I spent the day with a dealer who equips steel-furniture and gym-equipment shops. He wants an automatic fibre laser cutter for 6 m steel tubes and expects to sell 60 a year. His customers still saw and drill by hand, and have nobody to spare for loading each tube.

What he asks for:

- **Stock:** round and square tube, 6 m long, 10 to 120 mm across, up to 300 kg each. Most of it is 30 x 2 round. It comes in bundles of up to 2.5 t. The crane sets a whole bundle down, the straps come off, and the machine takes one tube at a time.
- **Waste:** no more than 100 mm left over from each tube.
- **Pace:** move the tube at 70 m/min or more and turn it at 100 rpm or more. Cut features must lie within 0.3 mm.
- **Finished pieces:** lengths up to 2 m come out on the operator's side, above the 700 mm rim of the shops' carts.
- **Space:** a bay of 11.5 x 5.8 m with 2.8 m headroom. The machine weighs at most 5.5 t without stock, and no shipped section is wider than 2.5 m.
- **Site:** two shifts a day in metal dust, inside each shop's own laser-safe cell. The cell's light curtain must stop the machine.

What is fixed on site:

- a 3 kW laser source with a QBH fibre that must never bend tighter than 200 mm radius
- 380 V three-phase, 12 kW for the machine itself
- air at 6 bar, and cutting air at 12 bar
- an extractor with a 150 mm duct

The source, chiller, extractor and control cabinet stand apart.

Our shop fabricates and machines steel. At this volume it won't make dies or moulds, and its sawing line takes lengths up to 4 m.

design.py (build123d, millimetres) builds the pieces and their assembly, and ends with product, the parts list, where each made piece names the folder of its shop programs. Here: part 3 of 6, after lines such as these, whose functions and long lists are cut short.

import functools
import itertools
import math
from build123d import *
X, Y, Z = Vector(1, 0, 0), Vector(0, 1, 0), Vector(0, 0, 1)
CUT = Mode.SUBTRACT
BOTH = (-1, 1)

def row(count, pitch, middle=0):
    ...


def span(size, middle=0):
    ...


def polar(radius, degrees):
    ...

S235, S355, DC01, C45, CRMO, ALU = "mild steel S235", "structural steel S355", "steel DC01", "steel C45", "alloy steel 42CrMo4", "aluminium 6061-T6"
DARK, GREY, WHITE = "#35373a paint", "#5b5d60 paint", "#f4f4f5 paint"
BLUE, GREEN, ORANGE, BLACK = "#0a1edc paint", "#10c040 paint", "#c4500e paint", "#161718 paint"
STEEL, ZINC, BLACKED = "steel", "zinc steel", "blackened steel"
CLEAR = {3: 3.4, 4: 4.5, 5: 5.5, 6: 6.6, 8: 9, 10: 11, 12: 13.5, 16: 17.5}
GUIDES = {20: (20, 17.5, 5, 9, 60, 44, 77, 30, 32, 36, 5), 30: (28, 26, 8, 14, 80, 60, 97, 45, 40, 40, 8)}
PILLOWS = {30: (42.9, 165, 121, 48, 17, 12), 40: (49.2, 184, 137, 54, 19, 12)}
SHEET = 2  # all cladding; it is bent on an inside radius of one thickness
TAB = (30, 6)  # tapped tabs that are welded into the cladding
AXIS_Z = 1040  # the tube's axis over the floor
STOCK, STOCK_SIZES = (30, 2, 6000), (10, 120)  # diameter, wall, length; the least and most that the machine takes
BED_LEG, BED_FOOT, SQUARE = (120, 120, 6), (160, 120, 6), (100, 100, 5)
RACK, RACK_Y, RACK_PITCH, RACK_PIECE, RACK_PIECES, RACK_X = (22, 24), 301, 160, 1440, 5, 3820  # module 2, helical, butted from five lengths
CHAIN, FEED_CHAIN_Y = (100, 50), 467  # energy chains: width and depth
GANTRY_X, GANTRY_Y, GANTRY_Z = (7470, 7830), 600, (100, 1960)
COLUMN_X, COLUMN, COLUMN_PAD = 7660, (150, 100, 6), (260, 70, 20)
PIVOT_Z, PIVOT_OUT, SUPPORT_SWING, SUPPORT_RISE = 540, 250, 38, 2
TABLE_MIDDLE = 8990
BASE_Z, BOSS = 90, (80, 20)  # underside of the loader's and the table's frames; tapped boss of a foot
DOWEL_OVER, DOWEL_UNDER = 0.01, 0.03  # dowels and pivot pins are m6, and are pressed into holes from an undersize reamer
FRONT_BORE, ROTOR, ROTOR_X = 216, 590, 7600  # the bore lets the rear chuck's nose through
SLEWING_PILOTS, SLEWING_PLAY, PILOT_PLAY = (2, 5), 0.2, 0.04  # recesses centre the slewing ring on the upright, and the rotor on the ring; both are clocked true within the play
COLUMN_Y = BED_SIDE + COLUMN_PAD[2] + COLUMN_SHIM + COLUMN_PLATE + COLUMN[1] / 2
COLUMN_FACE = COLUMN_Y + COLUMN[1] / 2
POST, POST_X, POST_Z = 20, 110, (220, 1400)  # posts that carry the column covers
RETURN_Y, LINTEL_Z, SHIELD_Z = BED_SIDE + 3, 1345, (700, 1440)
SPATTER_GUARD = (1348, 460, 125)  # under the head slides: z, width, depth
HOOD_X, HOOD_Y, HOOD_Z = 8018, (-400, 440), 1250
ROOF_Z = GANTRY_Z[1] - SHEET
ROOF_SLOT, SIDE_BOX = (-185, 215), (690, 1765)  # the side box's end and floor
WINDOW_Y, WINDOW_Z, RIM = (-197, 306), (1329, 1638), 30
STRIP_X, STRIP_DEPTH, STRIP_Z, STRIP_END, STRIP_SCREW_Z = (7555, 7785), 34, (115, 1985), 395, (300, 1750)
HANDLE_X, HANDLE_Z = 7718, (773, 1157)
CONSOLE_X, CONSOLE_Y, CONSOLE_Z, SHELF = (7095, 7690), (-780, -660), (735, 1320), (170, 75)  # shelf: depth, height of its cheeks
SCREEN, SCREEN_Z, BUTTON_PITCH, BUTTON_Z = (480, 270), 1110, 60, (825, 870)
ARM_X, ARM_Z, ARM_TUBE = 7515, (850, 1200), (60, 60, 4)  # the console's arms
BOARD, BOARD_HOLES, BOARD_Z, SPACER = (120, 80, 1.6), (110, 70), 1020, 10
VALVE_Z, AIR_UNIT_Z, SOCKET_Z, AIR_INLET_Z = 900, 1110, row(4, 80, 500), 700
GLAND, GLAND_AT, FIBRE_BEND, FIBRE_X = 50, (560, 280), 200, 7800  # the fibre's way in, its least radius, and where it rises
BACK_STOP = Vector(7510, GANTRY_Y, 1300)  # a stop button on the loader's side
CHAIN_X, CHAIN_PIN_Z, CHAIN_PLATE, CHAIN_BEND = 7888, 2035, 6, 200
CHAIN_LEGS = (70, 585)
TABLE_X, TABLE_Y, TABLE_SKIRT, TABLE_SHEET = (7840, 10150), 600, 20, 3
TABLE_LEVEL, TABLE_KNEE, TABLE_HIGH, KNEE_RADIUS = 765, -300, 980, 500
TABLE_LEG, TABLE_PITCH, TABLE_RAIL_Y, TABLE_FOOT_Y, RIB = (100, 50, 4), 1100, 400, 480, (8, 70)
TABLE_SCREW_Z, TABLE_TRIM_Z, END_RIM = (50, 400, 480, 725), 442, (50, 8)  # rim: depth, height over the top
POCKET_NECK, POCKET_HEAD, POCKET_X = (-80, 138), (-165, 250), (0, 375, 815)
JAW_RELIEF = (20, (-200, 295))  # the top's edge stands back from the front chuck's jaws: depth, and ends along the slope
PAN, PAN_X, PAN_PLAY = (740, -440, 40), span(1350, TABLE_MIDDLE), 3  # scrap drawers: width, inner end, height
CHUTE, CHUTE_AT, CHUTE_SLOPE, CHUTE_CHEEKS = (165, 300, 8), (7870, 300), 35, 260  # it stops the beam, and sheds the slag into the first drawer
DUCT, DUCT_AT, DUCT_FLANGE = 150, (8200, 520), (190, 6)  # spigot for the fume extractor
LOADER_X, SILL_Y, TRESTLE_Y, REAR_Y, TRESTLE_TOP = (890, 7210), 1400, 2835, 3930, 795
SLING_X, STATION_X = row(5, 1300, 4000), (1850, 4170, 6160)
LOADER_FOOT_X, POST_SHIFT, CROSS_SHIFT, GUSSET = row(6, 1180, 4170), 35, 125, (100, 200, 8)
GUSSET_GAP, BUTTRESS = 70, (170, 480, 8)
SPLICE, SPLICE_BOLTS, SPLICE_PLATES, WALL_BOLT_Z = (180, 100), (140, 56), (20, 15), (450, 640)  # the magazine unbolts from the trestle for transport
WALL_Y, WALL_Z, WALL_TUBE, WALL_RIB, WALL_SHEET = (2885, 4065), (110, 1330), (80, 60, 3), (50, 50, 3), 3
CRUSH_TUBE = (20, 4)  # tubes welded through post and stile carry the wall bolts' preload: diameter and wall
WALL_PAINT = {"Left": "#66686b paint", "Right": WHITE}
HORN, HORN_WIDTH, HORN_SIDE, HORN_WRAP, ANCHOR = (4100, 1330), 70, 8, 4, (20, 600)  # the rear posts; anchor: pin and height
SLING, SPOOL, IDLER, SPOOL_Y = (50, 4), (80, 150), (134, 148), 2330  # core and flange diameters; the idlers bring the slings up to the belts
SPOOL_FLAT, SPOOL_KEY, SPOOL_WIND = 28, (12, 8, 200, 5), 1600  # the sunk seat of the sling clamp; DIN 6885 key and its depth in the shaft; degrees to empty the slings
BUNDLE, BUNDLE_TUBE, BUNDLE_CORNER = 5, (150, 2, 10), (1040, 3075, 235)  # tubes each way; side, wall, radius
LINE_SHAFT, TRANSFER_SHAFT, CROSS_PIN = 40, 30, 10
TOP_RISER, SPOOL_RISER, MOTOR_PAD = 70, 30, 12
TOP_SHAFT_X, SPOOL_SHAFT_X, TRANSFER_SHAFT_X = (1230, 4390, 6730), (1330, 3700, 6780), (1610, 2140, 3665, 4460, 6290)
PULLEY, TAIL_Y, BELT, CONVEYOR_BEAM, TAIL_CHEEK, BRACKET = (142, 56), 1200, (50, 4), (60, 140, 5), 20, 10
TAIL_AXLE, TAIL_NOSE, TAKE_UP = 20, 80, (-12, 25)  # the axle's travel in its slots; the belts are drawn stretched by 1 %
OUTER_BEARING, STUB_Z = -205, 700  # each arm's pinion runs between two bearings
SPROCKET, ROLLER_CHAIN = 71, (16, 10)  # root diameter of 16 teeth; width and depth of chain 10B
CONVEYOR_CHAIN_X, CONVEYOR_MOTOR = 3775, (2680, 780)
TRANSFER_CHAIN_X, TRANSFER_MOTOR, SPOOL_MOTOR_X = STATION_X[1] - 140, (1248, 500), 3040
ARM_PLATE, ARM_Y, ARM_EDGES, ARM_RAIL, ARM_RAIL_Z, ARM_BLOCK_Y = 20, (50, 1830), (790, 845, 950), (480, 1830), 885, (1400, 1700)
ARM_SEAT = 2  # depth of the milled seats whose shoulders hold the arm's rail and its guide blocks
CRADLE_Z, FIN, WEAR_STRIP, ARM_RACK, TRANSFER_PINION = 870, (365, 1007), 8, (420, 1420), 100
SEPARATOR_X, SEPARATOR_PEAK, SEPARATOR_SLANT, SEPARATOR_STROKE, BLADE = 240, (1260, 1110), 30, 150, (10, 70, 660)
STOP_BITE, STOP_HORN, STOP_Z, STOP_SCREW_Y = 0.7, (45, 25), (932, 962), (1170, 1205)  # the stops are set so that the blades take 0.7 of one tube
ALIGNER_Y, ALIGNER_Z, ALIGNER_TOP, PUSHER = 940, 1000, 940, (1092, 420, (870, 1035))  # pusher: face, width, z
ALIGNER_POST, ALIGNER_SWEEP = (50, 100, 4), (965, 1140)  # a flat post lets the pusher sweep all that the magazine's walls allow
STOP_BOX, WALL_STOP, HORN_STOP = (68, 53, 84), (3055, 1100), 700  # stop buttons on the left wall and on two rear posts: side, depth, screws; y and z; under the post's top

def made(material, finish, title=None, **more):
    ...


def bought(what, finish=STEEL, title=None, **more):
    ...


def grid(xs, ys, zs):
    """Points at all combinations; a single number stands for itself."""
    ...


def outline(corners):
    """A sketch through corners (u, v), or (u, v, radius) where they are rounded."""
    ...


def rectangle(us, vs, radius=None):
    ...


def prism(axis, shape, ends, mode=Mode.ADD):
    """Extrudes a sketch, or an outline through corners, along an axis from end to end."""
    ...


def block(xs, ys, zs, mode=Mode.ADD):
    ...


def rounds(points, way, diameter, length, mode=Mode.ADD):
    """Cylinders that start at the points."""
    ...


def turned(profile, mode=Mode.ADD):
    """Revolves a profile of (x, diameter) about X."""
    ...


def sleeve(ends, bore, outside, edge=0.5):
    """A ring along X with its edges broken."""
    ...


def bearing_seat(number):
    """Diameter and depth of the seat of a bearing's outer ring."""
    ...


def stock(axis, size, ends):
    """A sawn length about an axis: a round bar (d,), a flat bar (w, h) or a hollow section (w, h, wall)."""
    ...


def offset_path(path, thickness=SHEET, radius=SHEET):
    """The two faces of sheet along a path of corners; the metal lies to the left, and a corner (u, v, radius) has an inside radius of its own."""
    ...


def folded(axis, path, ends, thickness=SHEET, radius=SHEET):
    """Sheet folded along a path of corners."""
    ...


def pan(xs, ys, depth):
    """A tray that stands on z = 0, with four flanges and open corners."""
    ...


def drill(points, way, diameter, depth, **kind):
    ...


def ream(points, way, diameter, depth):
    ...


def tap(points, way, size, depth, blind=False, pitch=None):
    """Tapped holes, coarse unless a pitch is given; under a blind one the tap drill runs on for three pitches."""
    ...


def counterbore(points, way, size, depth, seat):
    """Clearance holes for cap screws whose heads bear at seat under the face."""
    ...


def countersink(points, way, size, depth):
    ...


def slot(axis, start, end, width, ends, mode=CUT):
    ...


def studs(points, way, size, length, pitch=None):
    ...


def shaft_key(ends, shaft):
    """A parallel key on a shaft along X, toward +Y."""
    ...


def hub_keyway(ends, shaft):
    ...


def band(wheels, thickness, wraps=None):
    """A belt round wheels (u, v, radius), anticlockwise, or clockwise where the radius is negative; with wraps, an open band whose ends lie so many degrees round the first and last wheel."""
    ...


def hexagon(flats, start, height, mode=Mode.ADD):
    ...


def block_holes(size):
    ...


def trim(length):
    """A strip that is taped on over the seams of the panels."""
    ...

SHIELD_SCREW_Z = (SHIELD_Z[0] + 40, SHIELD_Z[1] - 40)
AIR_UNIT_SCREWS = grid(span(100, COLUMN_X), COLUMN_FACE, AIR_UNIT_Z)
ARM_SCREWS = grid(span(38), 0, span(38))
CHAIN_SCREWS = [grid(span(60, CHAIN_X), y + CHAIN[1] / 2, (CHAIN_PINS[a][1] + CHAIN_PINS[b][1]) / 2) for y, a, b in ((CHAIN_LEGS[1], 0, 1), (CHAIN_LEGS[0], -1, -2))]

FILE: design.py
@made(S235, WHITE)
def make_chain_anchor():
    y, z = CHAIN_LEGS[1] + CHAIN[1] / 2, CHAIN_SCREWS[0][0].Z
    with BuildPart() as anchor:
        prism("y", rectangle(span(CHAIN[0], CHAIN_X), (GANTRY_Z[1], z + 16))[:2] + rectangle(span(CHAIN[0], CHAIN_X), (GANTRY_Z[1], z + 16), 4)[2:], (y, y + CHAIN_PLATE))
        drill(CHAIN_SCREWS[0], Y, CLEAR[6], CHAIN_PLATE)
    return anchor.part


# ---------------------------------------------------------------- cladding and console

ROOF_SCREWS = grid(span(120, sum(STRIP_X) / 2), span(2 * GANTRY_Y - 2 * SHEET - TAB[0]), ROOF_Z)
SOCKETS = grid(GANTRY_X[0], (GANTRY_Y + RETURN_Y) / 2, SOCKET_Z)
AIR_INLET, FIBRE_INLET = Vector(GANTRY_X[0], SOCKETS[0].Y, AIR_INLET_Z), Vector(GANTRY_X[0], *GLAND_AT)
SIDE_BOX_WAY, SIDE_BOX_OPENING = Vector(GANTRY_X[1], 520, SIDE_BOX[1] + 80), rectangle((480, 585), (SIDE_BOX[1] + 10, SIDE_BOX[1] + 135), 12)
WINDOW_SCREWS = grid(HOOD_X - SHEET - TAB[1], row(3, (WINDOW_Y[1] - WINDOW_Y[0]) / 2, sum(WINDOW_Y) / 2), (WINDOW_Z[0] - RIM / 2, WINDOW_Z[1] + RIM / 2))


def column_cover(side):
    (a, b), y = GANTRY_X, side * GANTRY_Y
    path = [(a, side * RETURN_Y), (a, y), (b, y), (b, HOOD_Y[1] if side > 0 else HOOD_Y[0])]
    with BuildPart() as cover:
        folded("z", path[::-side], (GANTRY_Z[0], ROOF_Z))
        prism("y", rectangle(span(150, COLUMN_X), (700, 1200), 15), (y, y - side * SHEET), CUT)  # service opening
        drill(grid(span(POST_X, COLUMN_X), y, POST_Z), -side * Y, CLEAR[6], SHEET)
        if side < 0:
            for z in ARM_Z:
                prism("y", rectangle(span(ARM_TUBE[0] + 3, ARM_X), span(ARM_TUBE[1] + 3, z), 8), (y, y + SHEET), CUT)
        else:
            drill([*SOCKETS, AIR_INLET], X, 32.5, SHEET)
            drill([FIBRE_INLET], X, GLAND + 0.5, SHEET)
            drill([BACK_STOP], -Y, 22.5, SHEET)
            prism("x", SIDE_BOX_OPENING, (b - SHEET, b), CUT)
    return cover.part


@made(DC01, WHITE)
def make_front_column_cover():
    return column_cover(-1)


@made(DC01, WHITE)
def make_back_column_cover():
    return column_cover(1)


@made(DC01, DARK)
def make_chuck_shield():
    with BuildPart() as shield:
        prism("x", rectangle(span(2 * COLUMN_Y + 40), SHIELD_Z, 5), (0, SHEET))
        rounds((0, 0, AXIS_Z), X, ROTOR + 14, SHEET, CUT)
        drill(grid(0, span(2 * COLUMN_Y), SHIELD_SCREW_Z), X, CLEAR[6], SHEET)
    return shield.part


@made(DC01, DARK)
def make_spatter_guard():
    z, width, depth = SPATTER_GUARD
    with BuildPart() as guard:
        folded("y", [(SHEET, z + 40), (SHEET, z), (depth, z)], span(width))
    return guard.part


@made(DC01, WHITE)
def make_roof():
    (a, b), y, r, ends = GANTRY_X, GANTRY_Y, 2 * SHEET, (ROOF_Z, GANTRY_Z[1])
    with BuildPart() as roof:
        prism("z", [(a, -y, r), (b, -y, r), (b, HOOD_Y[0]), (HOOD_X, HOOD_Y[0], r), (HOOD_X, SIDE_BOX[0]), (b, SIDE_BOX[0]), (b, y), (a, y, r)], ends)
        prism("z", rectangle(span(CHAIN[0] + 20, CHAIN_X), ROOF_SLOT, 4), ends, CUT)
        prism("z", rectangle(span(CHAIN[0] + 4, CHAIN_X), (CHAIN_LEGS[1] - CHAIN[1] / 2 - 2, CHAIN_LEGS[1] + CHAIN[1] / 2)), ends, CUT)
        drill(ROOF_SCREWS, Z, CLEAR[5], SHEET)
    return roof.part


@made(DC01, WHITE)
def make_lintel():
    with BuildPart() as lintel:
        folded("y", [(GANTRY_X[0], ROOF_Z), (GANTRY_X[0], LINTEL_Z), (GANTRY_X[0] + 25, LINTEL_Z)], span(2 * RETURN_Y - 1))
    return lintel.part


@made(DC01, WHITE)
def make_hood():
    x, (a, b) = GANTRY_X[1] + 0.5, HOOD_Y
    with BuildPart() as hood:
        folded("z", [(x, a), (HOOD_X, a), (HOOD_X, b), (x, b)], (HOOD_Z, ROOF_Z))
        prism("x", rectangle(WINDOW_Y, WINDOW_Z, 15), (HOOD_X - SHEET, HOOD_X), CUT)
    return hood.part


@made(DC01, WHITE)
def make_side_box():
    (end, floor), x = SIDE_BOX, GANTRY_X[1] + 0.5
    with BuildPart() as box:
        folded("y", [(x, floor), (HOOD_X, floor), (HOOD_X, ROOF_Z)], (HOOD_Y[1], end - SHEET))
    return box.part


@made(DC01, WHITE)
def make_side_box_back():
    (end, floor), x = SIDE_BOX, GANTRY_X[1] + 0.5
    with BuildPart() as wall:
        block((x, x + SHEET), (HOOD_Y[1], end - SHEET), (floor + SHEET, ROOF_Z))
        prism("x", SIDE_BOX_OPENING, (x, x + SHEET), CUT)
    return wall.part


@made(DC01, WHITE)
def make_side_box_end():
    (end, floor), x = SIDE_BOX, GANTRY_X[1] + 0.5
    with BuildPart() as wall:
        prism("y", [(x, floor), (HOOD_X, floor, 2 * SHEET), (HOOD_X, ROOF_Z), (x, ROOF_Z)], (end - SHEET, end))
    return wall.part


WINDOW_EDGE = rectangle((WINDOW_Y[0] - RIM, WINDOW_Y[1] + RIM), (WINDOW_Z[0] - RIM, WINDOW_Z[1] + RIM), 8)


@made(S235, WHITE)
def make_window_frame():
    x = WINDOW_SCREWS[0].X
    with BuildPart() as frame:
        prism("x", WINDOW_EDGE, (x, x + TAB[1]))
        prism("x", rectangle(WINDOW_Y, WINDOW_Z, 15), (x, x + TAB[1]), CUT)
        tap(WINDOW_SCREWS, X, 5, TAB[1])
    return frame.part


@bought("laser safety window, filter acrylic 5 mm, OD 6 at 1070 nm, cut to size", "#5c1e06 plastic", material="acrylic")
def make_window():
    x = WINDOW_SCREWS[0].X
    with BuildPart() as pane:
        prism("x", WINDOW_EDGE, (x - 5, x))
        drill(WINDOW_SCREWS, -X, CLEAR[5], 5)
    return pane.part


@made(S235, WHITE)
def make_strip_rail():
    with BuildPart() as rail:
        stock("z", (TAB[1], TAB[0]), (STRIP_SCREW_Z[0] - 50, STRIP_SCREW_Z[1] + 50))
        tap(grid(TAB[1] / 2, 0, STRIP_SCREW_Z), -X, 5, TAB[1])
    return rail.part


def blue_strip(holes):
    """A service cover; it lies on y = 0 and, but for the handle's holes, is symmetric about x = 0."""
    half, y = (STRIP_X[1] - STRIP_X[0]) / 2, -STRIP_DEPTH
    with BuildPart() as strip:
        folded("z", [(-half, 0), (-half, y), (half, y), (half, 0)], (STRIP_Z[0], STRIP_Z[1] - SHEET))
        for side in BOTH:
            drill(grid(side * half, -TAB[0] / 2, STRIP_SCREW_Z), -side * X, CLEAR[5], SHEET)
        if holes:
            drill(grid(HANDLE_X - sum(STRIP_X) / 2, y, HANDLE_Z), Y, CLEAR[6], SHEET)
    return strip.part


@made(DC01, BLUE)
def make_front_strip():
    return blue_strip(holes=True)


@made(DC01, BLUE)
def make_back_strip():
    return blue_strip(holes=False)

@made(DC01, BLUE)
def make_strip_cap():
    half, low, top, end = (STRIP_X[1] - STRIP_X[0]) / 2, GANTRY_Z[1], STRIP_Z[1], GANTRY_Y - STRIP_END
    with BuildPart() as cap:
        folded("y", [(half, low), (half, top), (-half, top), (-half, low)], (0, end - 2.5 * SHEET))
        folded("x", [(end, low), (end, top), (0, top)], span(2 * half - 5 * SHEET))
        prism("z", rectangle(span(2 * half), (-STRIP_DEPTH, -SHEET), 2 * SHEET), (top - SHEET, top))
        block(span(2 * half - 5 * SHEET), (-SHEET, 0), (top - SHEET, top))
    return cap.part


@bought("bar handle 20 x 384, M6", "#232a48 anodised aluminium", grams=260)
def make_handle():
    with BuildPart() as handle:
        rounds((0, -40, HANDLE_Z[0] - 15), Z, 20, HANDLE_Z[1] - HANDLE_Z[0] + 30)
        fillet(handle.edges().filter_by(GeomType.CIRCLE), 4)
        rounds(grid(0, 0, HANDLE_Z), -Y, 14, 40)
        tap(grid(0, 0, HANDLE_Z), -Y, 6, 14)
    return handle.part


CONSOLE_MIDDLE = sum(CONSOLE_X) / 2
CONSOLE_INSIDE = (CONSOLE_X[0] + SHEET, CONSOLE_X[1] - SHEET)
BUTTONS = grid(row(7, BUTTON_PITCH, CONSOLE_MIDDLE), CONSOLE_Y[0], BUTTON_Z[0]) + grid(row(2, BUTTON_PITCH, CONSOLE_MIDDLE), CONSOLE_Y[0], BUTTON_Z[1])
SCREEN_SCREWS = grid(row(3, SCREEN[0] / 2, CONSOLE_MIDDLE), CONSOLE_Y[0] + SHEET + TAB[1], span(SCREEN[1] + RIM, SCREEN_Z))
SCREEN_EDGE = lambda rim: rectangle(span(SCREEN[0] + 2 * rim, CONSOLE_MIDDLE), span(SCREEN[1] + 2 * rim, SCREEN_Z), 4)
CONSOLE_BACK_SCREWS = grid((CONSOLE_X[0] + 50, CONSOLE_MIDDLE), CONSOLE_Y[1] - SHEET, CONSOLE_Z[1] - SHEET - TAB[0] / 2)
CONSOLE_FLOOR_SCREWS = grid(span(CONSOLE_INSIDE[1] - CONSOLE_INSIDE[0] - TAB[0], CONSOLE_MIDDLE), sum(CONSOLE_Y) / 2, CONSOLE_Z[0] + SHEET)


@made(DC01, "#f0f2fa paint")
def make_console_front():
    (front, back), (low, top) = CONSOLE_Y, CONSOLE_Z
    with BuildPart() as face:
        folded("x", [(back, top), (front, top), (front, low), (front - SHELF[0], low), (front - SHELF[0], low + 12)], CONSOLE_INSIDE)
        prism("y", SCREEN_EDGE(0), (front, front + SHEET), CUT)
        drill(BUTTONS, Y, 22.5, SHEET)
    return face.part


@made(DC01, BLUE)
def make_console_side():
    (front, back), (low, top) = CONSOLE_Y, CONSOLE_Z
    with BuildPart() as side:
        prism("x", [(front, low - SHEET), (back, low - SHEET), (back, top), (front, top, 2 * SHEET)], (0, SHEET))
    return side.part


@made(DC01, "#f0f2fa paint")
def make_shelf_cheek():
    front, low = CONSOLE_Y[0], CONSOLE_Z[0]
    with BuildPart() as cheek:
        prism("x", [(front, low - SHEET), (front, low + SHELF[1]), (front - SHELF[0] - SHEET, low + 12), (front - SHELF[0] - SHEET, low - SHEET, 2 * SHEET)], (0, SHEET))
    return cheek.part


@made(DC01, "#f0f2fa paint")
def make_console_back():
    (front, back), (low, top) = CONSOLE_Y, CONSOLE_Z
    with BuildPart() as wall:
        folded("x", [(front + 5, low), (back, low), (back, top - SHEET - 0.5)], (CONSOLE_INSIDE[0] + 0.5, CONSOLE_INSIDE[1] - 0.5))
        drill(grid(ARM_X, back, ARM_Z), -Y, 32, SHEET)
        drill([c + p for c in grid(ARM_X, back, ARM_Z) for p in ARM_SCREWS], -Y, CLEAR[6], SHEET)
        drill(CONSOLE_BACK_SCREWS, Y, CLEAR[5], SHEET)
        drill(CONSOLE_FLOOR_SCREWS, -Z, CLEAR[5], SHEET)
        for x in row(8, 25, CONSOLE_X[0] + 160):  # vents
            slot("y", (x, SCREEN_Z - 60), (x, SCREEN_Z + 60), 6, (back - SHEET, back))
    return wall.part


@made(S235, "#f0f2fa paint")
def make_screen_frame():
    y = SCREEN_SCREWS[0].Y
    with BuildPart() as frame:
        prism("y", SCREEN_EDGE(RIM), (y - TAB[1], y))
        prism("y", SCREEN_EDGE(0), (y - TAB[1], y), CUT)
        tap(SCREEN_SCREWS, -Y, 5, TAB[1])
    return frame.part


@bought("touch monitor 21.5 inch, open frame, 24 V 25 W", "#f6f8ff plastic", grams=4200)
def make_screen():
    y = SCREEN_SCREWS[0].Y
    with BuildPart() as screen:
        prism("y", SCREEN_EDGE(RIM), (y, y + 5))
        prism("y", SCREEN_EDGE(5), (y, y + 40))
        drill(SCREEN_SCREWS, Y, CLEAR[5], 5)
    return screen.part


def panel_part(size, head, depth):
    """A threaded body that goes through a panel at z = 0, under a head (diameter, height)."""
    with BuildPart() as body:
        rounds((0, 0, 0), Z, *head)
        fillet(body.edges().sort_by(Axis.Z)[-1], 2)
        studs([(0, 0, 0)], -Z, size, 16, 1.5)
        rounds((0, 0, -16), -Z, size - 3, depth - 16)
    return body.part


@bought("push button 22 mm, 24 V 2 A, with plug", "#16202e plastic", grams=30)
def make_push_button():
    return panel_part(22, (27, 6), 40)


@bought("emergency stop button 22 mm, two opening contacts, 24 V 2 A", "#8c1010 plastic", grams=45)
def make_stop_button():
    return panel_part(22, (30, 22), 45)


@bought("keyed bulkhead connector M32, 630 V 40 A, modular inserts for power, signals and hoses", "chrome", grams=160)
def make_socket():
    return panel_part(32, (42, 30), 35)


@bought("bulkhead quick coupling for compressed air, 16 bar, M32 body", "chrome", grams=140)
def make_air_inlet():
    return panel_part(32, (40, 26), 35)


@bought("split cable gland M50 x 1.5, with an insert for 12 mm", "black plastic", material="PA6")
def make_fibre_gland():
    """The fibre's plug passes through its hole; then its halves are shut round the fibre."""
    with BuildPart() as gland:
        hexagon(GLAND + 5, 0, 8)
        rounds((0, 0, 0), Z, GLAND, 24)
        studs([(0, 0, 0)], -Z, GLAND, 14, 1.5)
        Hole(6.1)
    return gland.part


@made("FR4", "#146432 plastic")
def make_interface_board():
    with BuildPart() as board:
        block(span(BOARD[0]), span(BOARD[1]), (0, BOARD[2]))
        drill(grid(span(BOARD_HOLES[0]), span(BOARD_HOLES[1]), 0), Z, 3.2, BOARD[2])
    return board.part


@bought("hexagon spacer M3 x 10, male and female", "brass", material="brass")
def make_spacer():
    with BuildPart() as spacer:
        hexagon(5.5, 0, SPACER)
        studs([(0, 0, 0)], -Z, 3, 6)
        tap([(0, 0, SPACER)], -Z, 3, 7)
    return spacer.part


@bought("valve island, six 5/2 valves, 24 V 1 W each, 8 bar, a regulator for each chuck, with fieldbus plug", "aluminium", grams=900)
def make_valve_island():
    with BuildPart() as island:
        block(span(90), (0, 20), span(200))
        for z in row(6, 24):
            block(span(84), (20, 52), span(20, z))
        rounds(grid(45, 10, row(6, 24)), X, 12, 10)  # push-in fittings
        drill(grid(0, 0, span(180)), Y, CLEAR[5], 20)
    return island.part


@bought("air service unit G3/8: filter, regulator and safety dump valve, 24 V 2 W", "aluminium", grams=850)
def make_air_unit():
    with BuildPart() as unit:
        block(span(116), (0, 4), span(30))
        block(span(84), (0, 48), span(44))
        rounds((-20, 26, 0), -Z, 38, 80)  # filter bowl
        rounds((-20, 26, 0), Z, 30, 55)  # regulator
        block((6, 36), (8, 44), (0, 60))  # solenoid
        drill([p - Vector(COLUMN_X, COLUMN_FACE, AIR_UNIT_Z) for p in AIR_UNIT_SCREWS], Y, CLEAR[5], 4)
    return unit.part


# ---------------------------------------------------------------- outfeed table

PORTALS = row(3, TABLE_PITCH, TABLE_MIDDLE)
TABLE_FACE = TABLE_Y - SHEET
TABLE_INSIDE = TABLE_FACE - TABLE_LEG[1]
TABLE_SCREW_X = [x + side * 25 for x in PORTALS for side in BOTH]
TOP_SCREW_Z = TABLE_HIGH - 50
TABLE_SEAM = TABLE_X[1] - END_RIM[0]
PAN_Z, BAR_TOP = BASE_Z + TABLE_LEG[1], BASE_Z + SQUARE[1]
PAN_SCREWS = grid(span(HANDLE_Z[1] - HANDLE_Z[0]), TABLE_Y - SHEET, PAN[2] / 2)
DUCT_SCREWS = grid(span(DUCT_FLANGE[0] - 30), span(DUCT_FLANGE[0] - 30), 0)


def table_top_z(y):
    return TABLE_LEVEL + max(y - TABLE_KNEE, 0) * (TABLE_HIGH - TABLE_LEVEL) / (TABLE_Y - TABLE_KNEE)


def table_leg(top, screws):
    """Its outer face looks along -Y."""
    with BuildPart() as leg:
        stock("z", TABLE_LEG, (TABLE_SKIRT + 10, top))
        tap(grid(span(50), -TABLE_LEG[1] / 2, screws), Y, 5, TABLE_LEG[2])
    return leg.part


@made(S235, DARK)
def make_table_front_leg():
    return table_leg(TABLE_LEVEL - 15, TABLE_SCREW_Z)


@made(S235, DARK)
def make_table_back_leg():
    return table_leg(TABLE_HIGH - 25, (*TABLE_SCREW_Z[::3], TOP_SCREW_Z))


@made(S235, DARK)
def make_table_bar():
    with BuildPart() as bar:
        stock("y", SQUARE, span(2 * TABLE_INSIDE))
    return bar.part


@made(S235, DARK)
def make_table_rail():
    with BuildPart() as rail:
        stock("x", TABLE_LEG, span(TABLE_PITCH - SQUARE[0]))
    return rail.part


@made(S235, DARK)
def make_table_rib():
    slope = math.atan2(TABLE_HIGH - TABLE_LEVEL, TABLE_Y - TABLE_KNEE)
    knee = TABLE_KNEE + TABLE_SHEET * math.tan(slope / 2)
    top = [(-TABLE_INSIDE, TABLE_LEVEL - TABLE_SHEET), (knee, TABLE_LEVEL - TABLE_SHEET), (TABLE_INSIDE, table_top_z(TABLE_INSIDE) - TABLE_SHEET / math.cos(slope))]
    with BuildPart() as rib:
        prism("x", [(y, z - RIB[1]) for y, z in top] + top[::-1], span(RIB[0]))
    return rib.part


@made(S235, "#3c3d3f paint")
def make_table_top():
    front, back = -TABLE_Y - TABLE_SHEET, TABLE_FACE + TABLE_SHEET
    (start, step, end), neck, head = POCKET_X, POCKET_NECK, POCKET_HEAD
    pocket = [(start, neck[0], 5), (step, neck[0], 5), (step, head[0], 5), (end, head[0], 5), (end, head[1], 5), (step, head[1], 5), (step, neck[1], 5), (start, neck[1], 5)]
    slope = Plane((TABLE_MIDDLE, 0, table_top_z(0)), x_dir=X, z_dir=(0, TABLE_LEVEL - TABLE_HIGH, TABLE_Y - TABLE_KNEE))
    with BuildPart() as top:
        folded("x", [(back, TOP_SCREW_Z - 15), (back, table_top_z(back)), (TABLE_KNEE, TABLE_LEVEL, KNEE_RADIUS), (front, TABLE_LEVEL), (front, TABLE_LEVEL - 20)], (TABLE_X[0], TABLE_SEAM - 1), TABLE_SHEET, TABLE_SHEET)
        for side in BOTH:
            extrude(slope * outline([(side * (PIVOT_OUT + u), y, r) for u, y, r in pocket][::side]), 2 * TABLE_SHEET, both=True, mode=CUT)
        extrude(slope * outline(rectangle(span(2 * JAW_RELIEF[0], TABLE_X[0] - TABLE_MIDDLE), JAW_RELIEF[1], 5)), 2 * TABLE_SHEET, both=True, mode=CUT)
        drill(grid(TABLE_SCREW_X[:-1], back, TOP_SCREW_Z), -Y, CLEAR[5], TABLE_SHEET)
    return top.part


def table_panel(ends, top, screws, back=False):
    """The sheet stands on y = 0, with its foot turned in toward +Y; the back one is fitted turned round."""
    with BuildPart() as panel:
        folded("x", [(-SHEET, top), (-SHEET, TABLE_SKIRT), (20, TABLE_SKIRT)], ends)
        drill(screws, -Y, CLEAR[5], SHEET)
        if back:
            for x in PAN_X:
                prism("y", rectangle(span(PAN[0] + 2 * PAN_PLAY, -x), (PAN_Z - PAN_PLAY, PAN_Z + PAN[2] + PAN_PLAY), 2), (-SHEET, 0), CUT)
            duct = Vector(-DUCT_AT[0], 0, DUCT_AT[1])
            drill([duct], -Y, DUCT - 4, SHEET)
            drill([duct + Vector(p.X, 0, p.Y) for p in DUCT_SCREWS], -Y, CLEAR[5], SHEET)
    return panel.part


@made(DC01, WHITE)
def make_left_table_panel():
    return table_panel((TABLE_X[0], TABLE_MIDDLE - 1), TABLE_LEVEL - 8, grid(TABLE_SCREW_X[1:3], 0, TABLE_SCREW_Z))


@made(DC01, WHITE)
def make_right_table_panel():
    return table_panel((TABLE_MIDDLE + 1, TABLE_SEAM - 2), TABLE_LEVEL - 8, grid(TABLE_SCREW_X[3:5], 0, TABLE_SCREW_Z))


@made(DC01, GREY)
def make_back_table_panel():
    return table_panel((2 - TABLE_SEAM, -TABLE_X[0]), TOP_SCREW_Z - 17, grid([-x for x in TABLE_SCREW_X[::2]], 0, TABLE_SCREW_Z[::3]), back=True)


@made("acrylic", "#0c0c96 plastic")
def make_table_trim():
    return trim(TABLE_SEAM - 2 - TABLE_X[0])


END_EDGE = [(TABLE_Y, TABLE_HIGH + END_RIM[1]), (TABLE_Y - 20, TABLE_HIGH + END_RIM[1]), (TABLE_KNEE, TABLE_LEVEL + END_RIM[1], KNEE_RADIUS), (-TABLE_Y, TABLE_LEVEL + END_RIM[1])]


@made(DC01, WHITE)
def make_table_end():
    x, y = TABLE_X[1], TABLE_Y
    with BuildPart() as end:
        folded("z", [(TABLE_SEAM, -y), (x, -y), (x, y), (TABLE_SEAM, y)], (TABLE_SKIRT, TABLE_HIGH + END_RIM[1]))
        prism("x", offset_path(END_EDGE[::-1])[0] + [(y, 2 * TABLE_HIGH), (-y, 2 * TABLE_HIGH)], (TABLE_SEAM, x), CUT)
        for side in BOTH:
            drill(grid(TABLE_SCREW_X[-1], side * y, TABLE_SCREW_Z[::3]), -side * Y, CLEAR[5], SHEET)
    return end.part


@made(DC01, WHITE)
def make_table_end_rim():
    with BuildPart() as rim:
        folded("x", END_EDGE[::-1], (TABLE_SEAM, TABLE_X[1]))
    return rim.part


@made(DC01, "#606265 paint")
def make_scrap_pan():
    """A drawer: it slides out through the back panel."""
    width, end, height = PAN
    with BuildPart() as tray:
        pan(span(width), (end, TABLE_Y), height)
        drill(PAN_SCREWS, Y, CLEAR[6], SHEET)
    return tray.part


@made(S235, DARK)
def make_chute_cheek():
    (x, z), (run, fall), heel = CHUTE_AT, polar(CHUTE[0], CHUTE_SLOPE), PORTALS[0] - SQUARE[0] / 2 + 2 * SQUARE[2]
    with BuildPart() as cheek:
        prism("y", [(heel, BAR_TOP), (x + run, BAR_TOP), (x + run, z - fall), (x, z), (heel, z, 5)], span(CHUTE[2]))
    return cheek.part


@made(S235, DARK)
def make_chute():
    length, width, thickness = CHUTE
    with BuildPart() as plate:
        prism("z", rectangle((0, length), span(width), 5), (0, thickness))
    return plate.part


@bought("flanged duct spigot 150, for an extractor of 1500 m3/h", ZINC, material="steel")
def make_duct_spigot():
    side, thickness = DUCT_FLANGE
    with BuildPart() as spigot:
        prism("z", rectangle(span(side), span(side), 10), (0, thickness))
        rounds((0, 0, 0), Z, DUCT, 60)
        Hole(DUCT / 2 - 2)
        tap(DUCT_SCREWS, Z, 5, thickness)
    return spigot.part


# ---------------------------------------------------------------- loader frame

BASE_TOP = BASE_Z + SQUARE[1]
LOADER_HALF = (LOADER_X[1] - LOADER_X[0]) / 2
WALL_FACE = LOADER_HALF - WALL_TUBE[0]
TOP_SHAFT_Z = TRESTLE_TOP + TOP_RISER + PILLOWS[LINE_SHAFT][0]
SPOOL_Z = BASE_TOP + SPOOL_RISER + PILLOWS[LINE_SHAFT][0]
POST_FACE = SILL_Y - SQUARE[0] / 2
TRANSFER_Y, TRANSFER_Z = POST_FACE - MOTOR_PAD - PILLOWS[TRANSFER_SHAFT][0], ARM_EDGES[0] - RACK[1] - TRANSFER_PINION / 2
BELT_SIDE = CONVEYOR_BEAM[0] / 2
STATION_POST = BELT_SIDE + SQUARE[0] / 2
BELT_TOP = TOP_SHAFT_Z + PULLEY[0] / 2 + BELT[1]
TRESTLE_BACK = TRESTLE_Y + SQUARE[0] / 2
SPLICE_SCREWS = grid(span(SPLICE_BOLTS[0]), 0, span(SPLICE_BOLTS[1]))
WALL_BOLT_X = (WALL_TUBE[0] - SQUARE[0]) / 2  # from the middle of the left end post


def square_tube(axis, ends):
    with BuildPart() as tube:
        stock(axis, SQUARE, ends)
    return tube.part


@made(S235, "#4a4c4f paint")
def make_loader_beam():
    return square_tube("x", span(LOADER_HALF))


@made(S235, DARK)
def make_loader_rear_beam():
    return square_tube("x", span(WALL_FACE - WALL_SHEET))


@made(S235, DARK)
def make_front_tie():
    return square_tube("y", (SILL_Y + SQUARE[0] / 2, TRESTLE_Y - SQUARE[0] / 2))


@made(S235, DARK)
def make_rear_tie():
    return square_tube("y", (TRESTLE_BACK + sum(SPLICE_PLATES), REAR_Y - SQUARE[0] / 2))


@made(S235, DARK)
def make_splice_pad():
    with BuildPart() as pad:
        prism("y", rectangle(span(SPLICE[0]), span(SPLICE[1]), 6), (-SPLICE_PLATES[0], 0))
        tap(SPLICE_SCREWS, -Y, 12, SPLICE_PLATES[0])
    return pad.part


@made(S235, DARK)
def make_splice_flange():
    with BuildPart() as flange:
        prism("y", rectangle(span(SPLICE[0]), span(SPLICE[1]), 6), (0, SPLICE_PLATES[1]))
        drill(SPLICE_SCREWS, Y, CLEAR[12], SPLICE_PLATES[1])
    return flange.part


@made(S235, DARK)
def make_aligner_tie():
    return square_tube("y", (ALIGNER_Y - 90, POST_FACE))


@made(S235, DARK)
def make_aligner_splice():
    """It lies on the sill and stiffens the aligner's overhang."""
    return square_tube("y", (ALIGNER_Y + SQUARE[0] / 2 + GUSSET[0], SILL_Y + 130))


@made(S235, DARK)
def make_trestle_post():
    return square_tube("z", (BASE_TOP, TRESTLE_TOP - SQUARE[1]))


@made(S235, DARK)
def make_end_post():
    with BuildPart() as post:
        stock("z", SQUARE, (BASE_TOP, TRESTLE_TOP - SQUARE[1]))
        drill(grid(WALL_BOLT_X, -SQUARE[1] / 2, WALL_BOLT_Z), Y, CRUSH_TUBE[0], SQUARE[1])
    return post.part


@made(S235, DARK, "Crush tube {}")
def make_crush_tube(length):
    diameter, wall = CRUSH_TUBE
    with BuildPart() as tube:
        rounds((0, 0, 0), Y, diameter, length)
        rounds((0, 0, 0), Y, diameter - 2 * wall, length, CUT)
    return tube.part


@made(S235, DARK)
def make_buttress():
    """A rib behind a post, up which the sling draws the tubes."""
    (width, height, thickness), top = BUTTRESS, TRESTLE_TOP - SQUARE[1]
    with BuildPart() as rib:
        prism("x", [(0, top - height), (width, top - height, 10), (width, top - height + 40, 20), (15, top), (0, top)], span(thickness))
    return rib.part


@made(S235, DARK)
def make_bearing_stub():
    return square_tube("x", (OUTER_BEARING - 35, BELT_SIDE))


@made(S235, "#4a4c4f paint")
def make_station_post():
    return square_tube("z", (BASE_TOP, TOP_SHAFT_Z + 50))


@made(S235, DARK)
def make_aligner_post():
    with BuildPart() as post:
        stock("z", ALIGNER_POST, (BASE_TOP, ALIGNER_TOP))
    return post.part


@made(S235, DARK)
def make_gusset():
    """It stands at the foot of a post and points along X."""
    width, height, thickness = GUSSET
    a = SQUARE[0] / 2
    with BuildPart() as gusset:
        prism("y", [(a + 12, 0), (a + width, 0), (a + width, 15), (a + 15, height), (a, height), (a, 12)], span(thickness))
    return gusset.part


@made(S235, DARK, "Riser {} x {}")
def make_riser(shaft, height):
    """The tapped seat of a pillow block."""
    _, length, bolts, _, _, bolt = PILLOWS[shaft]
    with BuildPart() as riser:
        stock("y", (50, height), span(length + 6))
        tap(grid(0, span(bolts), height / 2), -Z, bolt, min(height, 30), blind=height > 30)
    return riser.part


@made(S235, WALL_PAINT.get, "{} wall rail", folder="wall_rail")
def make_wall_rail(side):
    with BuildPart() as rail:
        stock("y", WALL_TUBE, WALL_Y)
    return rail.part


@made(S235, WALL_PAINT.get, "{} wall stile", folder="wall_stile")
def make_wall_stile(side):
    with BuildPart() as stile:
        stock("z", WALL_TUBE, (WALL_Z[0] + WALL_TUBE[1], WALL_Z[1] - WALL_TUBE[1]))
    return stile.part


@made(S235, WALL_PAINT.get, "{} bolted stile", folder="bolted_stile")
def make_bolted_stile(side):
    with BuildPart() as stile:
        stock("z", WALL_TUBE, (WALL_Z[0] + WALL_TUBE[1], WALL_Z[1] - WALL_TUBE[1]))
        drill(grid(0, -WALL_TUBE[1] / 2, WALL_BOLT_Z), Y, CRUSH_TUBE[0], WALL_TUBE[1])
    return stile.part


@made(S235, DARK)
def make_wall_rib():
    with BuildPart() as rib:
        stock("z", WALL_RIB, (WALL_Z[0] + WALL_TUBE[1], WALL_Z[1] - WALL_TUBE[1]))
    return rib.part


@made(S235, WALL_PAINT.get, "{} wall sheet", folder="wall_sheet")
def make_wall_sheet(side):
    with BuildPart() as sheet:
        block(span(WALL_SHEET), (WALL_Y[0] + 2, WALL_Y[1] - 2), (WALL_Z[0] + 2, WALL_Z[1] - 2))
    return sheet.part


HORN_UP = Vector(HORN[0] - REAR_Y, HORN[1] - BASE_TOP).normalized()
HORN_BACK, HORN_BEND = HORN_UP.cross(Z), 46


def on_horn(back, up):
    """A point of a rear post, from the middle of its round top."""
    return tuple(Vector(*HORN) + HORN_BACK * back + HORN_UP * up)[:2]


ANCHOR_PIN = on_horn(SQUARE[0] / 2 + SLING[1] + ANCHOR[0] / 2 + 0.5, -ANCHOR[1])


@made(S235, DARK)
def make_horn_side():
    half, ear = SQUARE[0] / 2 + 3, SQUARE[0] / 2 + 40
    with BuildPart() as side:
        prism("x", [(REAR_Y - half, BASE_TOP), (REAR_Y + half, BASE_TOP), (*on_horn(half, -ANCHOR[1] - 70), 20), (*on_horn(ear, -ANCHOR[1] - 25), 20), (*on_horn(ear, 25 - ANCHOR[1]), 20),
                    (*on_horn(half, 70 - ANCHOR[1]), 20), (*on_horn(half, half), half - 4), (*on_horn(-half, half), half - 4)], span(HORN_SIDE))
        ream([(-HORN_SIDE / 2, *ANCHOR_PIN)], X, ANCHOR[0] - DOWEL_UNDER, HORN_SIDE)
    return side.part


@made(S235, DARK)
def make_horn_wrap():
    half, low = SQUARE[0] / 2, 15 - math.dist(HORN, (REAR_Y, BASE_TOP))
    with BuildPart() as wrap:
        folded("x", [on_horn(half, low), on_horn(half, half), on_horn(-half, half), on_horn(-half, low)], span(HORN_WIDTH), HORN_WRAP, HORN_BEND - HORN_WRAP)
    return wrap.part


STOP_BOX_SCREWS, STOP_PAD = grid(span(STOP_BOX[2]), 0, 0), 8


@made(S235, DARK)
def make_stop_pad():
    with BuildPart() as pad:
        prism("z", rectangle(span(STOP_BOX[2] + 16), span(40), 5), (-STOP_PAD, 0))
        tap(STOP_BOX_SCREWS, -Z, 5, STOP_PAD)
    return pad.part


@bought("emergency stop button in a box, two opening contacts, 24 V 2 A", "#8c1010 plastic", grams=180)
def make_stop_box():
    side, depth, pitch = STOP_BOX
    with BuildPart() as box:
        prism("z", rectangle(span(pitch + 16), span(40), 5), (0, 4))
        prism("z", rectangle(span(side), span(side), 6), (0, depth))
        rounds((0, 0, depth), Z, 24, 10)
        rounds((0, 0, depth + 10), Z, 40, 12)
        drill(STOP_BOX_SCREWS, Z, CLEAR[5], 4)
    return box.part


# ---------------------------------------------------------------- line shafts

HUB_PIN = -42  # cross pins sit this far left of the middle of a wheel
SLEEVE, SLEEVE_PIN = {LINE_SHAFT: (70, 160), TRANSFER_SHAFT: (50, 200)}, 45
ARM_X_SHIFT = 2 * ARM_SEAT - BELT_SIDE - TAIL_CHEEK - GUIDES[20][7] - ARM_PLATE / 2
TOP_PINS = [x + HUB_PIN for x in (*STATION_X, CONVEYOR_CHAIN_X + 20)]
SPOOL_SLEEVE, SPOOL_SLEEVE_PINS = (70, 200), (*span(50), *span(140))  # it carries three of the five slings, on two pins in each shaft
SPOOL_PINS = [x + HUB_PIN for x in SLING_X] + [SPOOL_SHAFT_X[1] + x for x in SPOOL_SLEEVE_PINS]
TRANSFER_PINS = [x + ARM_X_SHIFT + 22 for x in STATION_X] + [TRANSFER_CHAIN_X + 20 + HUB_PIN]


def cross_hole(x, diameter):
    ream([(x, 0, diameter / 2)], -Z, CROSS_PIN, diameter)


def spool_key(middle, zs, mode):
    width, _, length, _ = SPOOL_KEY
    slot("z", *[(x, 0) for x in span(length - width, middle)], width, zs, mode)


def line_shaft(diameter, ends, pins, keyway=None):
    """Bright bar h9; x is the machine's."""
    with BuildPart() as shaft:
        stock("x", (diameter,), ends)
        for x in (x for x in pins if ends[0] < x < ends[1]):
            cross_hole(x, diameter)
        if keyway:
            spool_key(keyway, (diameter / 2 - SPOOL_KEY[3], diameter), CUT)
    return shaft.part


def sleeve_pins(joints):
    return [x + side * SLEEVE_PIN for x in joints[1:-1] for side in BOTH]


@made(C45, STEEL, "Top shaft {}")
def make_top_shaft(number):
    return line_shaft(LINE_SHAFT, TOP_SHAFT_X[number - 1 : number + 1], TOP_PINS + sleeve_pins(TOP_SHAFT_X))


@made(C45, BLACK)
def make_spool_shaft():
    return line_shaft(LINE_SHAFT, SPOOL_SHAFT_X[:2], SPOOL_PINS, keyway=SPOOL_MOTOR_X)


@made(C45, BLACK)
def make_spool_extension():
    return line_shaft(LINE_SHAFT, SPOOL_SHAFT_X[1:], SPOOL_PINS)


@bought("parallel key DIN 6885 A, 12 x 8 x 200, C45", STEEL, material="steel")
def make_spool_key():
    floor = LINE_SHAFT / 2 - SPOOL_KEY[3]
    with BuildPart() as key:
        spool_key(0, (floor, floor + SPOOL_KEY[1]), Mode.ADD)
    return key.part


@made(C45, STEEL, "Transfer shaft {}")
def make_transfer_shaft(number):
    return line_shaft(TRANSFER_SHAFT, TRANSFER_SHAFT_X[number - 1 : number + 1], TRANSFER_PINS + sleeve_pins(TRANSFER_SHAFT_X))


def on_shaft(diameter):
    """Bores are H9 on the bright bar."""
    return diameter + 0.04


def shaft_sleeve(shaft, outside, length, pins):
    with BuildPart() as coupling:
        turned(sleeve(span(length), on_shaft(shaft), outside, 1))
        for x in pins:
            cross_hole(x, outside)
    return coupling.part


@made(C45, ZINC, "Sleeve {}")
def make_sleeve(shaft):
    return shaft_sleeve(shaft, *SLEEVE[shaft], span(2 * SLEEVE_PIN))


@made(C45, BLACKED)
def make_spool_sleeve():
    return shaft_sleeve(LINE_SHAFT, *SPOOL_SLEEVE, SPOOL_SLEEVE_PINS)


def wheel(rim, hub=70):
    """A turned wheel with the rim's profile and a pinned hub on its left."""
    a, bore = HUB_PIN - 13, on_shaft(LINE_SHAFT)
    turned([(a, bore + 2), (a, hub - 2), (a + 1, hub), (rim[0][0], hub), *rim, (rim[-1][0], bore + 2), (rim[-1][0] - 1, bore), (a + 1, bore)])
    cross_hole(HUB_PIN, hub)


def flanged(core, flange, inside, outside):
    half = [(inside, core), (inside, flange - 1), (inside + 0.5, flange), (outside - 0.5, flange), (outside, flange - 1)]
    return [(-x, d) for x, d in half[::-1]] + half


SPOOL_SCREWS, SPOOL_TRACK = grid(span(26), SPOOL_FLAT, 0), SLING[0] + 2
CLAMP_SEAT = SPOOL_FLAT + SLING[1]


@made(S235, BLACK)
def make_spool():
    """The sling's end and its clamp lie on a flat, inside the circle of the core."""
    with BuildPart() as spool:
        wheel(flanged(*SPOOL, SPOOL_TRACK / 2, SPOOL_TRACK / 2 + 6))
        block(span(SPOOL_TRACK), (SPOOL_FLAT, SPOOL[0] / 2), span(SPOOL[0]), CUT)
        tap(SPOOL_SCREWS, -Y, 6, SPOOL_FLAT - LINE_SHAFT / 2 + 1)
    return spool.part


@made(S235, ZINC)
def make_sling_clamp():
    with BuildPart() as clamp:
        prism("y", rectangle(span(SLING[0] - 2), span(20), 4), (CLAMP_SEAT, CLAMP_SEAT + TAB[1]))
        countersink([p + Y * (SLING[1] + TAB[1]) for p in SPOOL_SCREWS], -Y, 6, TAB[1])
    return clamp.part


@made(ALU, "#2a2b2d anodised aluminium")
def make_head_pulley():
    diameter, width = PULLEY
    with BuildPart() as pulley:
        wheel(flanged(diameter, diameter + 6, BELT[0] / 2 + 0.5, width / 2))
    return pulley.part


@made(ALU, "#2a2b2d anodised aluminium")
def make_tail_pulley():
    (diameter, width), (seat, bearing) = PULLEY, bearing_seat(6204)
    half = [(width / 2 - bearing, 40), (width / 2 - bearing, seat), (width / 2 - 0.5, seat), (width / 2, seat + 1)]
    with BuildPart() as pulley:
        turned([(-x, d) for x, d in half] + flanged(diameter, diameter + 6, BELT[0] / 2 + 0.5, width / 2) + half[::-1])
    return pulley.part


IDLER_HALF = SLING[0] / 2 + 9


@made("acetal (POM)", "#a9abb0 plastic")
def make_idler():
    bore = LINE_SHAFT + 0.2
    with BuildPart() as idler:
        turned([(-IDLER_HALF, bore + 2), *flanged(*IDLER, SLING[0] / 2 + 2, IDLER_HALF), (IDLER_HALF, bore + 2), (IDLER_HALF - 1, bore), (1 - IDLER_HALF, bore)])
    return idler.part


@bought("set collar 40 x 63 x 18, DIN 705", BLACKED, material="steel")
def make_set_collar():
    with BuildPart() as collar:
        turned(sleeve(span(18), LINE_SHAFT, 63))
        tap([(0, 0, 31.5)], -Z, 8, 13)
    return collar.part


@bought("sprocket 10B, 16 teeth, finished bore {}", BLACKED, "Sprocket {}", material="steel")
def make_sprocket(bore):
    """Drawn to the root circle; pinned on a line shaft, or keyed on a gearmotor's 25 mm shaft."""
    with BuildPart() as sprocket:
        turned([(-35, bore), (-35, 60), (-10, 60), (-10, 52), (-8, 52), (-8, SPROCKET), (8, SPROCKET), (8, bore)])
        if bore == 25:
            hub_keyway((-35, 8), bore)
            tap([(20 + HUB_PIN, 0, 30)], -Z, 8, 19)
        else:
            cross_hole(20 + HUB_PIN, 60)
    return sprocket.part


def roller_chain(motor, shaft):
    with BuildPart() as chain:
        prism("x", band([(*motor, SPROCKET / 2), (*shaft, SPROCKET / 2)], ROLLER_CHAIN[1]), span(ROLLER_CHAIN[0]))
    return chain.part


@bought("roller chain 10B-1, 42 links, endless", BLACKED, material="steel", grams=620)
def make_conveyor_chain():
    return roller_chain(CONVEYOR_MOTOR, (TRESTLE_Y, TOP_SHAFT_Z))


@bought("roller chain 10B-1, 44 links, endless", BLACKED, material="steel", grams=650)
def make_transfer_chain():
    return roller_chain(TRANSFER_MOTOR, (TRANSFER_Y, TRANSFER_Z))


def finned_motor(start, way, diameter, length):
    """A three-phase motor: flange, ribbed frame and fan cowl."""
    with BuildSketch() as ribs:
        Circle(diameter / 2 - 10)
        with PolarLocations(diameter / 2 - 7, 18):
            Rectangle(12, 4)
    extrude(Plane(start, z_dir=way) * ribs.sketch, 0.7 * length)
    rounds(start, way, diameter + 10, 14)
    rounds(Vector(start) + way * 0.7 * length, way, diameter, 0.3 * length)
    rounds(Vector(start) + way * length, -way, diameter - 30, 6, CUT)


WORM_MOTOR = "worm geared motor 0.55 kW, 380 V, 56:1, 25 rpm, 140 N m"
WORM_FOOT = TRESTLE_Y - SQUARE[0] / 2 - MOTOR_PAD - CONVEYOR_MOTOR[0]
WORM_SCREWS = grid(span(170, -125), WORM_FOOT, span(110))


@bought(WORM_MOTOR, "#3a3c3f paint", grams=15000)
def make_worm_case():
    """About its output, whose sprocket is at x = 0."""
    with BuildPart() as case:
        prism("x", rectangle((-85, WORM_FOOT - 5), span(160), 10), (-190, -60))
        prism("y", rectangle(span(200, -125), span(140), 8), (WORM_FOOT - 14, WORM_FOOT))
        rounds((-60, 0, 0), X, 110, 12)
        finned_motor((-125, -20, -80), -Z, 140, 260)
        block((-165, -85), (-125, -75), (-220, -140))  # terminal box
        rounds((-40, 0, 0), -X, 25.06, 130, CUT)
        drill(WORM_SCREWS, -Y, CLEAR[10], 14)
    return case.part


def gearmotor_shaft(ends, key):
    with BuildPart() as shaft:
        rounds((ends[0], 0, 0), X, 25, ends[1] - ends[0])
        shaft_key(key, 25)
    return shaft.part


@bought(WORM_MOTOR, STEEL, grams=680)
def make_worm_output():
    return gearmotor_shaft((-169.9, 8), (-33, 6))


HELICAL_MOTOR = "helical geared motor 0.75 kW with brake and absolute encoder, 380 V, 25:1, 57 rpm, 120 N m"
HELICAL_FOOT = POST_FACE - MOTOR_PAD - TRANSFER_MOTOR[0]
HELICAL_SCREWS = grid((140, 250), HELICAL_FOOT, span(150))


@bought(HELICAL_MOTOR, "#b4b6ba paint", grams=19000)
def make_helical_case():
    with BuildPart() as case:
        turned([(20, 0), (20, 150), (34, 150), (34, 110), (90, 130), (90, 0)])
        prism("x", rectangle((-70, HELICAL_FOOT - 5), span(124), 30), (90, 210))
        prism("y", rectangle((120, 268), span(176), 8), (HELICAL_FOOT - 14, HELICAL_FOOT))
        finned_motor((210, 0, 0), X, 136, 240)
        block((250, 330), (-110, -55), span(80))  # terminal box
        rounds((20, 0, 0), X, 25.06, 130, CUT)
        drill(HELICAL_SCREWS, -Y, CLEAR[10], 14)
    return case.part


@bought(HELICAL_MOTOR, STEEL, grams=700)
def make_helical_output():
    return gearmotor_shaft((-35, 149.9), (-33, 6))


BEVEL_MOTOR = "bevel geared motor 1.5 kW with brake, absolute encoder and geared limit switch, 380 V, 180:1, 8 rpm, 1500 N m, keyed hollow shaft 40"
BEVEL_FOOT, BEVEL_BED = 140, 20
BEVEL_SCREWS = grid(span(260), span(300), -BEVEL_FOOT)


@bought(BEVEL_MOTOR, "#303134 paint", grams=62000)
def make_bevel_case():
    with BuildPart() as case:
        prism("x", [(-140, 10 - BEVEL_FOOT), (140, 10 - BEVEL_FOOT), (140, 150, 110), (-140, 150, 60)], span(210))
        prism("z", rectangle(span(300), span(340), 10), (-BEVEL_FOOT, 20 - BEVEL_FOOT))
        rounds((-115, 0, 0), X, 170, 230)
        finned_motor((0, -140, 30), -Y, 190, 440)
        block(span(110), (-330, -220), (115, 170))  # terminal box
        rounds((-115, 0, 0), X, 60.1, 230, CUT)
        rounds((-50.1, 0, 0), X, 200, 100.2, CUT)
        drill(BEVEL_SCREWS, Z, CLEAR[12], 20)
    return case.part

@bought(BEVEL_MOTOR, STEEL, grams=12000)
def make_bevel_output():
    with BuildPart() as hollow:
        turned([(-115, LINE_SHAFT), (-115, 60), (-50, 60), (-50, 196), (50, 196), (50, 60), (115, 60), (115, LINE_SHAFT)])
        block(span(230), span(SPOOL_KEY[0] + 0.04), (0, LINE_SHAFT / 2 - SPOOL_KEY[3] + SPOOL_KEY[1] + 0.3), CUT)
    return hollow.part


def motor_pad(screws, way, size, thickness, margin=18):
    """A tapped plate under a gearmotor's foot."""
    axis, (us, vs) = ("y", ([p.X for p in screws], [p.Z for p in screws])) if way == Y else ("z", ([p.X for p in screws], [p.Y for p in screws]))
    face = screws[0].Y if way == Y else screws[0].Z
    with BuildPart() as pad:
        prism(axis, rectangle((min(us) - margin, max(us) + margin), (min(vs) - margin, max(vs) + margin), 6), (face, face + thickness * (way.Y + way.Z)))
        tap(screws, way, size, thickness)
    return pad.part


@made(S235, DARK)
def make_worm_pad():
    return motor_pad(WORM_SCREWS, Y, 10, MOTOR_PAD)


@made(S235, DARK)
def make_helical_pad():
    return motor_pad(HELICAL_SCREWS, Y, 10, MOTOR_PAD)


@made(S235, DARK)
def make_bevel_pad():
    return motor_pad(BEVEL_SCREWS, -Z, 12, BEVEL_BED, SPOOL_MOTOR_X + BEVEL_SCREWS[0].X - SLING_X[1] - CROSS_SHIFT - SQUARE[0] / 2)


@bought("polyester webbing sling 50 x 4, 2 t, with sewn eyes", "#f0e810 fabric", material="fabric")
def make_sling():
    (side, _, r), (_, y, z), flat = BUNDLE_TUBE, BUNDLE_CORNER, SQUARE[0] / 2 - HORN_BEND
    wheels = [(SPOOL_Y, SPOOL_Z, -SPOOL[0] / 2), (TRESTLE_Y, TOP_SHAFT_Z, -IDLER[0] / 2), (y + r, z + r, r), (y + BUNDLE * side - r, z + r, r),
              (*on_horn(-flat, flat), -HORN_BEND), (*on_horn(flat, flat), -HORN_BEND), (*ANCHOR_PIN, ANCHOR[0] / 2)]
    with BuildPart() as sling:
        prism("x", band(wheels, SLING[1], (90, 90)), span(SLING[0]))
        for y, z, r in (wheels[0], wheels[-1]):  # the turn on the spool, and the eye
            rounds((-SLING[0] / 2, y, z), X, 2 * (abs(r) + SLING[1]), SLING[0])
            rounds((-SLING[0] / 2, y, z), X, 2 * abs(r), SLING[0], CUT)
        chord = 2 * math.sqrt((SPOOL[0] / 2 + SLING[1]) ** 2 - CLAMP_SEAT**2)  # where it lies on the spool's flat
        block(span(SLING[0]), (SPOOL_Y + CLAMP_SEAT, SPOOL_Y + SPOOL[0]), span(SPOOL[0], SPOOL_Z), CUT)
        block(span(SLING[0]), (SPOOL_Y + SPOOL_FLAT, SPOOL_Y + CLAMP_SEAT), span(chord - 1, SPOOL_Z))
        drill([p + Vector(0, SPOOL_Y - 1, SPOOL_Z) for p in SPOOL_SCREWS], Y, CLEAR[6], SLING[1] + 2)
    return sling.part


@bought("strapped bundle of 25 square tubes, 6 m", "#06c23a paint", material="steel", prop=True, grams=1400000)
def make_bundle():
    side, wall, r = BUNDLE_TUBE
    with BuildSketch() as section:
        with GridLocations(side, side, BUNDLE, BUNDLE, align=Align.CENTER):
            RectangleRounded(side, side, r)
            RectangleRounded(side - 2 * wall, side - 2 * wall, r - wall, mode=CUT)
    with BuildPart() as bundle:
        prism("x", section.sketch, (0, STOCK[2]))
    return bundle.part


@bought("steel tube 30 x 2, 6 m", "#10e050 paint", material="steel", prop=True)
def make_stock_tube():
    diameter, wall, length = STOCK
    with BuildPart() as tube:
        rounds((0, 0, 0), X, diameter, length)
        rounds((0, 0, 0), X, diameter - 2 * wall, length, CUT)
    return tube.part


# ---------------------------------------------------------------- conveyors, arms, separators and aligner; x from the middle of a belt

CONVEYOR_Y = (TAIL_Y + TAKE_UP[1] + PULLEY[0] / 2 + 9, TRESTLE_Y - PULLEY[0] / 2 - 9)
CHEEK_SCREWS = grid(-BELT_SIDE, span(140, sum(ARM_BLOCK_Y) / 2), span(100, TOP_SHAFT_Z))
CHEEK_DOWELS = grid(-BELT_SIDE, span(360, sum(ARM_BLOCK_Y) / 2), TOP_SHAFT_Z + 30)
ARM_BLOCK_SCREWS = [Vector(-BELT_SIDE, y + p.X, ARM_RAIL_Z + p.Y) for y in ARM_BLOCK_Y for p in grid(*block_holes(20), 0)]


@made(S235, "#0c3418 paint")
def make_conveyor_beam():
    with BuildPart() as beam:
        stock("y", CONVEYOR_BEAM, CONVEYOR_Y)
        tap([p - Z * TOP_SHAFT_Z for p in CHEEK_SCREWS], X, 8, CONVEYOR_BEAM[2])
        ream([p - Z * TOP_SHAFT_Z for p in CHEEK_DOWELS], X, 10 - DOWEL_UNDER, CONVEYOR_BEAM[2])
    return beam.part


@made(S235, BLACK)
def make_conveyor_bracket():
    face, top = TRESTLE_Y - SQUARE[0] / 2, TOP_SHAFT_Z + 60
    with BuildPart() as bracket:
        prism("x", [(face, TRESTLE_TOP - 85), (face, top, 10), (face - 220, top, 10), (face - 220, top - 110, 10), (face - 30, TRESTLE_TOP - 85, 10)], (BELT_SIDE, BELT_SIDE + BRACKET))
    return bracket.part


JACK_SCREWS = grid(span(2 * BELT_SIDE + TAIL_CHEEK), TAIL_Y - TAIL_NOSE, TOP_SHAFT_Z)
STOP_SCREWS = grid(BELT_SIDE + TAIL_CHEEK, STOP_SCREW_Y, sum(STOP_Z) / 2)


def tail_cheek(jack_screw, end):
    """A jack screw through its nose draws the tail axle along the slot, to stretch and track the belt."""
    (low, top), xs = span(CONVEYOR_BEAM[1], TOP_SHAFT_Z), span(TAIL_CHEEK, jack_screw.X)
    prism("x", [(jack_screw.Y, low, 60), (end, low), (end, top), (jack_screw.Y, top, 60)], xs)
    slot("x", *[(TAIL_Y + y, TOP_SHAFT_Z) for y in TAKE_UP], TAIL_AXLE + 0.4, xs)
    drill([jack_screw], Y, CLEAR[6], TAIL_NOSE + TAKE_UP[0] - TAIL_AXLE / 2 + 2)


@made(S235, BLACK)
def make_tail_cheek():
    with BuildPart() as cheek:
        tail_cheek(JACK_SCREWS[1], POST_FACE)
        tap(STOP_SCREWS, -X, 8, TAIL_CHEEK)
    return cheek.part


@made(S235, BLACK)
def make_guide_cheek():
    with BuildPart() as cheek:
        tail_cheek(JACK_SCREWS[0], ARM_BLOCK_Y[1] + 50)
        drill(CHEEK_SCREWS, -X, CLEAR[8], TAIL_CHEEK)
        face = -BELT_SIDE - TAIL_CHEEK
        for y in ARM_BLOCK_Y:  # seats of the guide blocks
            prism("x", rectangle(span(GUIDES[20][6] + 13, y), span(GUIDES[20][5] + PILOT_PLAY, ARM_RAIL_Z), 5), (face, face + ARM_SEAT), CUT)
        counterbore(ARM_BLOCK_SCREWS, -X, 5, TAIL_CHEEK - ARM_SEAT, 8)
        ream(CHEEK_DOWELS, -X, 10 - DOWEL_UNDER, TAIL_CHEEK)
    return cheek.part


@made(C45, STEEL)
def make_tail_axle():
    with BuildPart() as axle:
        stock("x", (TAIL_AXLE,), span(2 * (BELT_SIDE + TAIL_CHEEK)))
        tap(grid([p.X for p in JACK_SCREWS], -TAIL_AXLE / 2, 0), Y, 6, TAIL_AXLE)
    return axle.part


@bought("PU flat belt 50 x 4, 12 N/mm at 1 %, cut to 3680 and spliced in place", "#0a6a24 rubber", material="rubber")
def make_conveyor_belt():
    with BuildPart() as belt:
        prism("x", band([(y, TOP_SHAFT_Z, PULLEY[0] / 2) for y in (TAIL_Y, TRESTLE_Y)], BELT[1]), span(BELT[0]))
    return belt.part


SLANT = math.radians(SEPARATOR_SLANT)
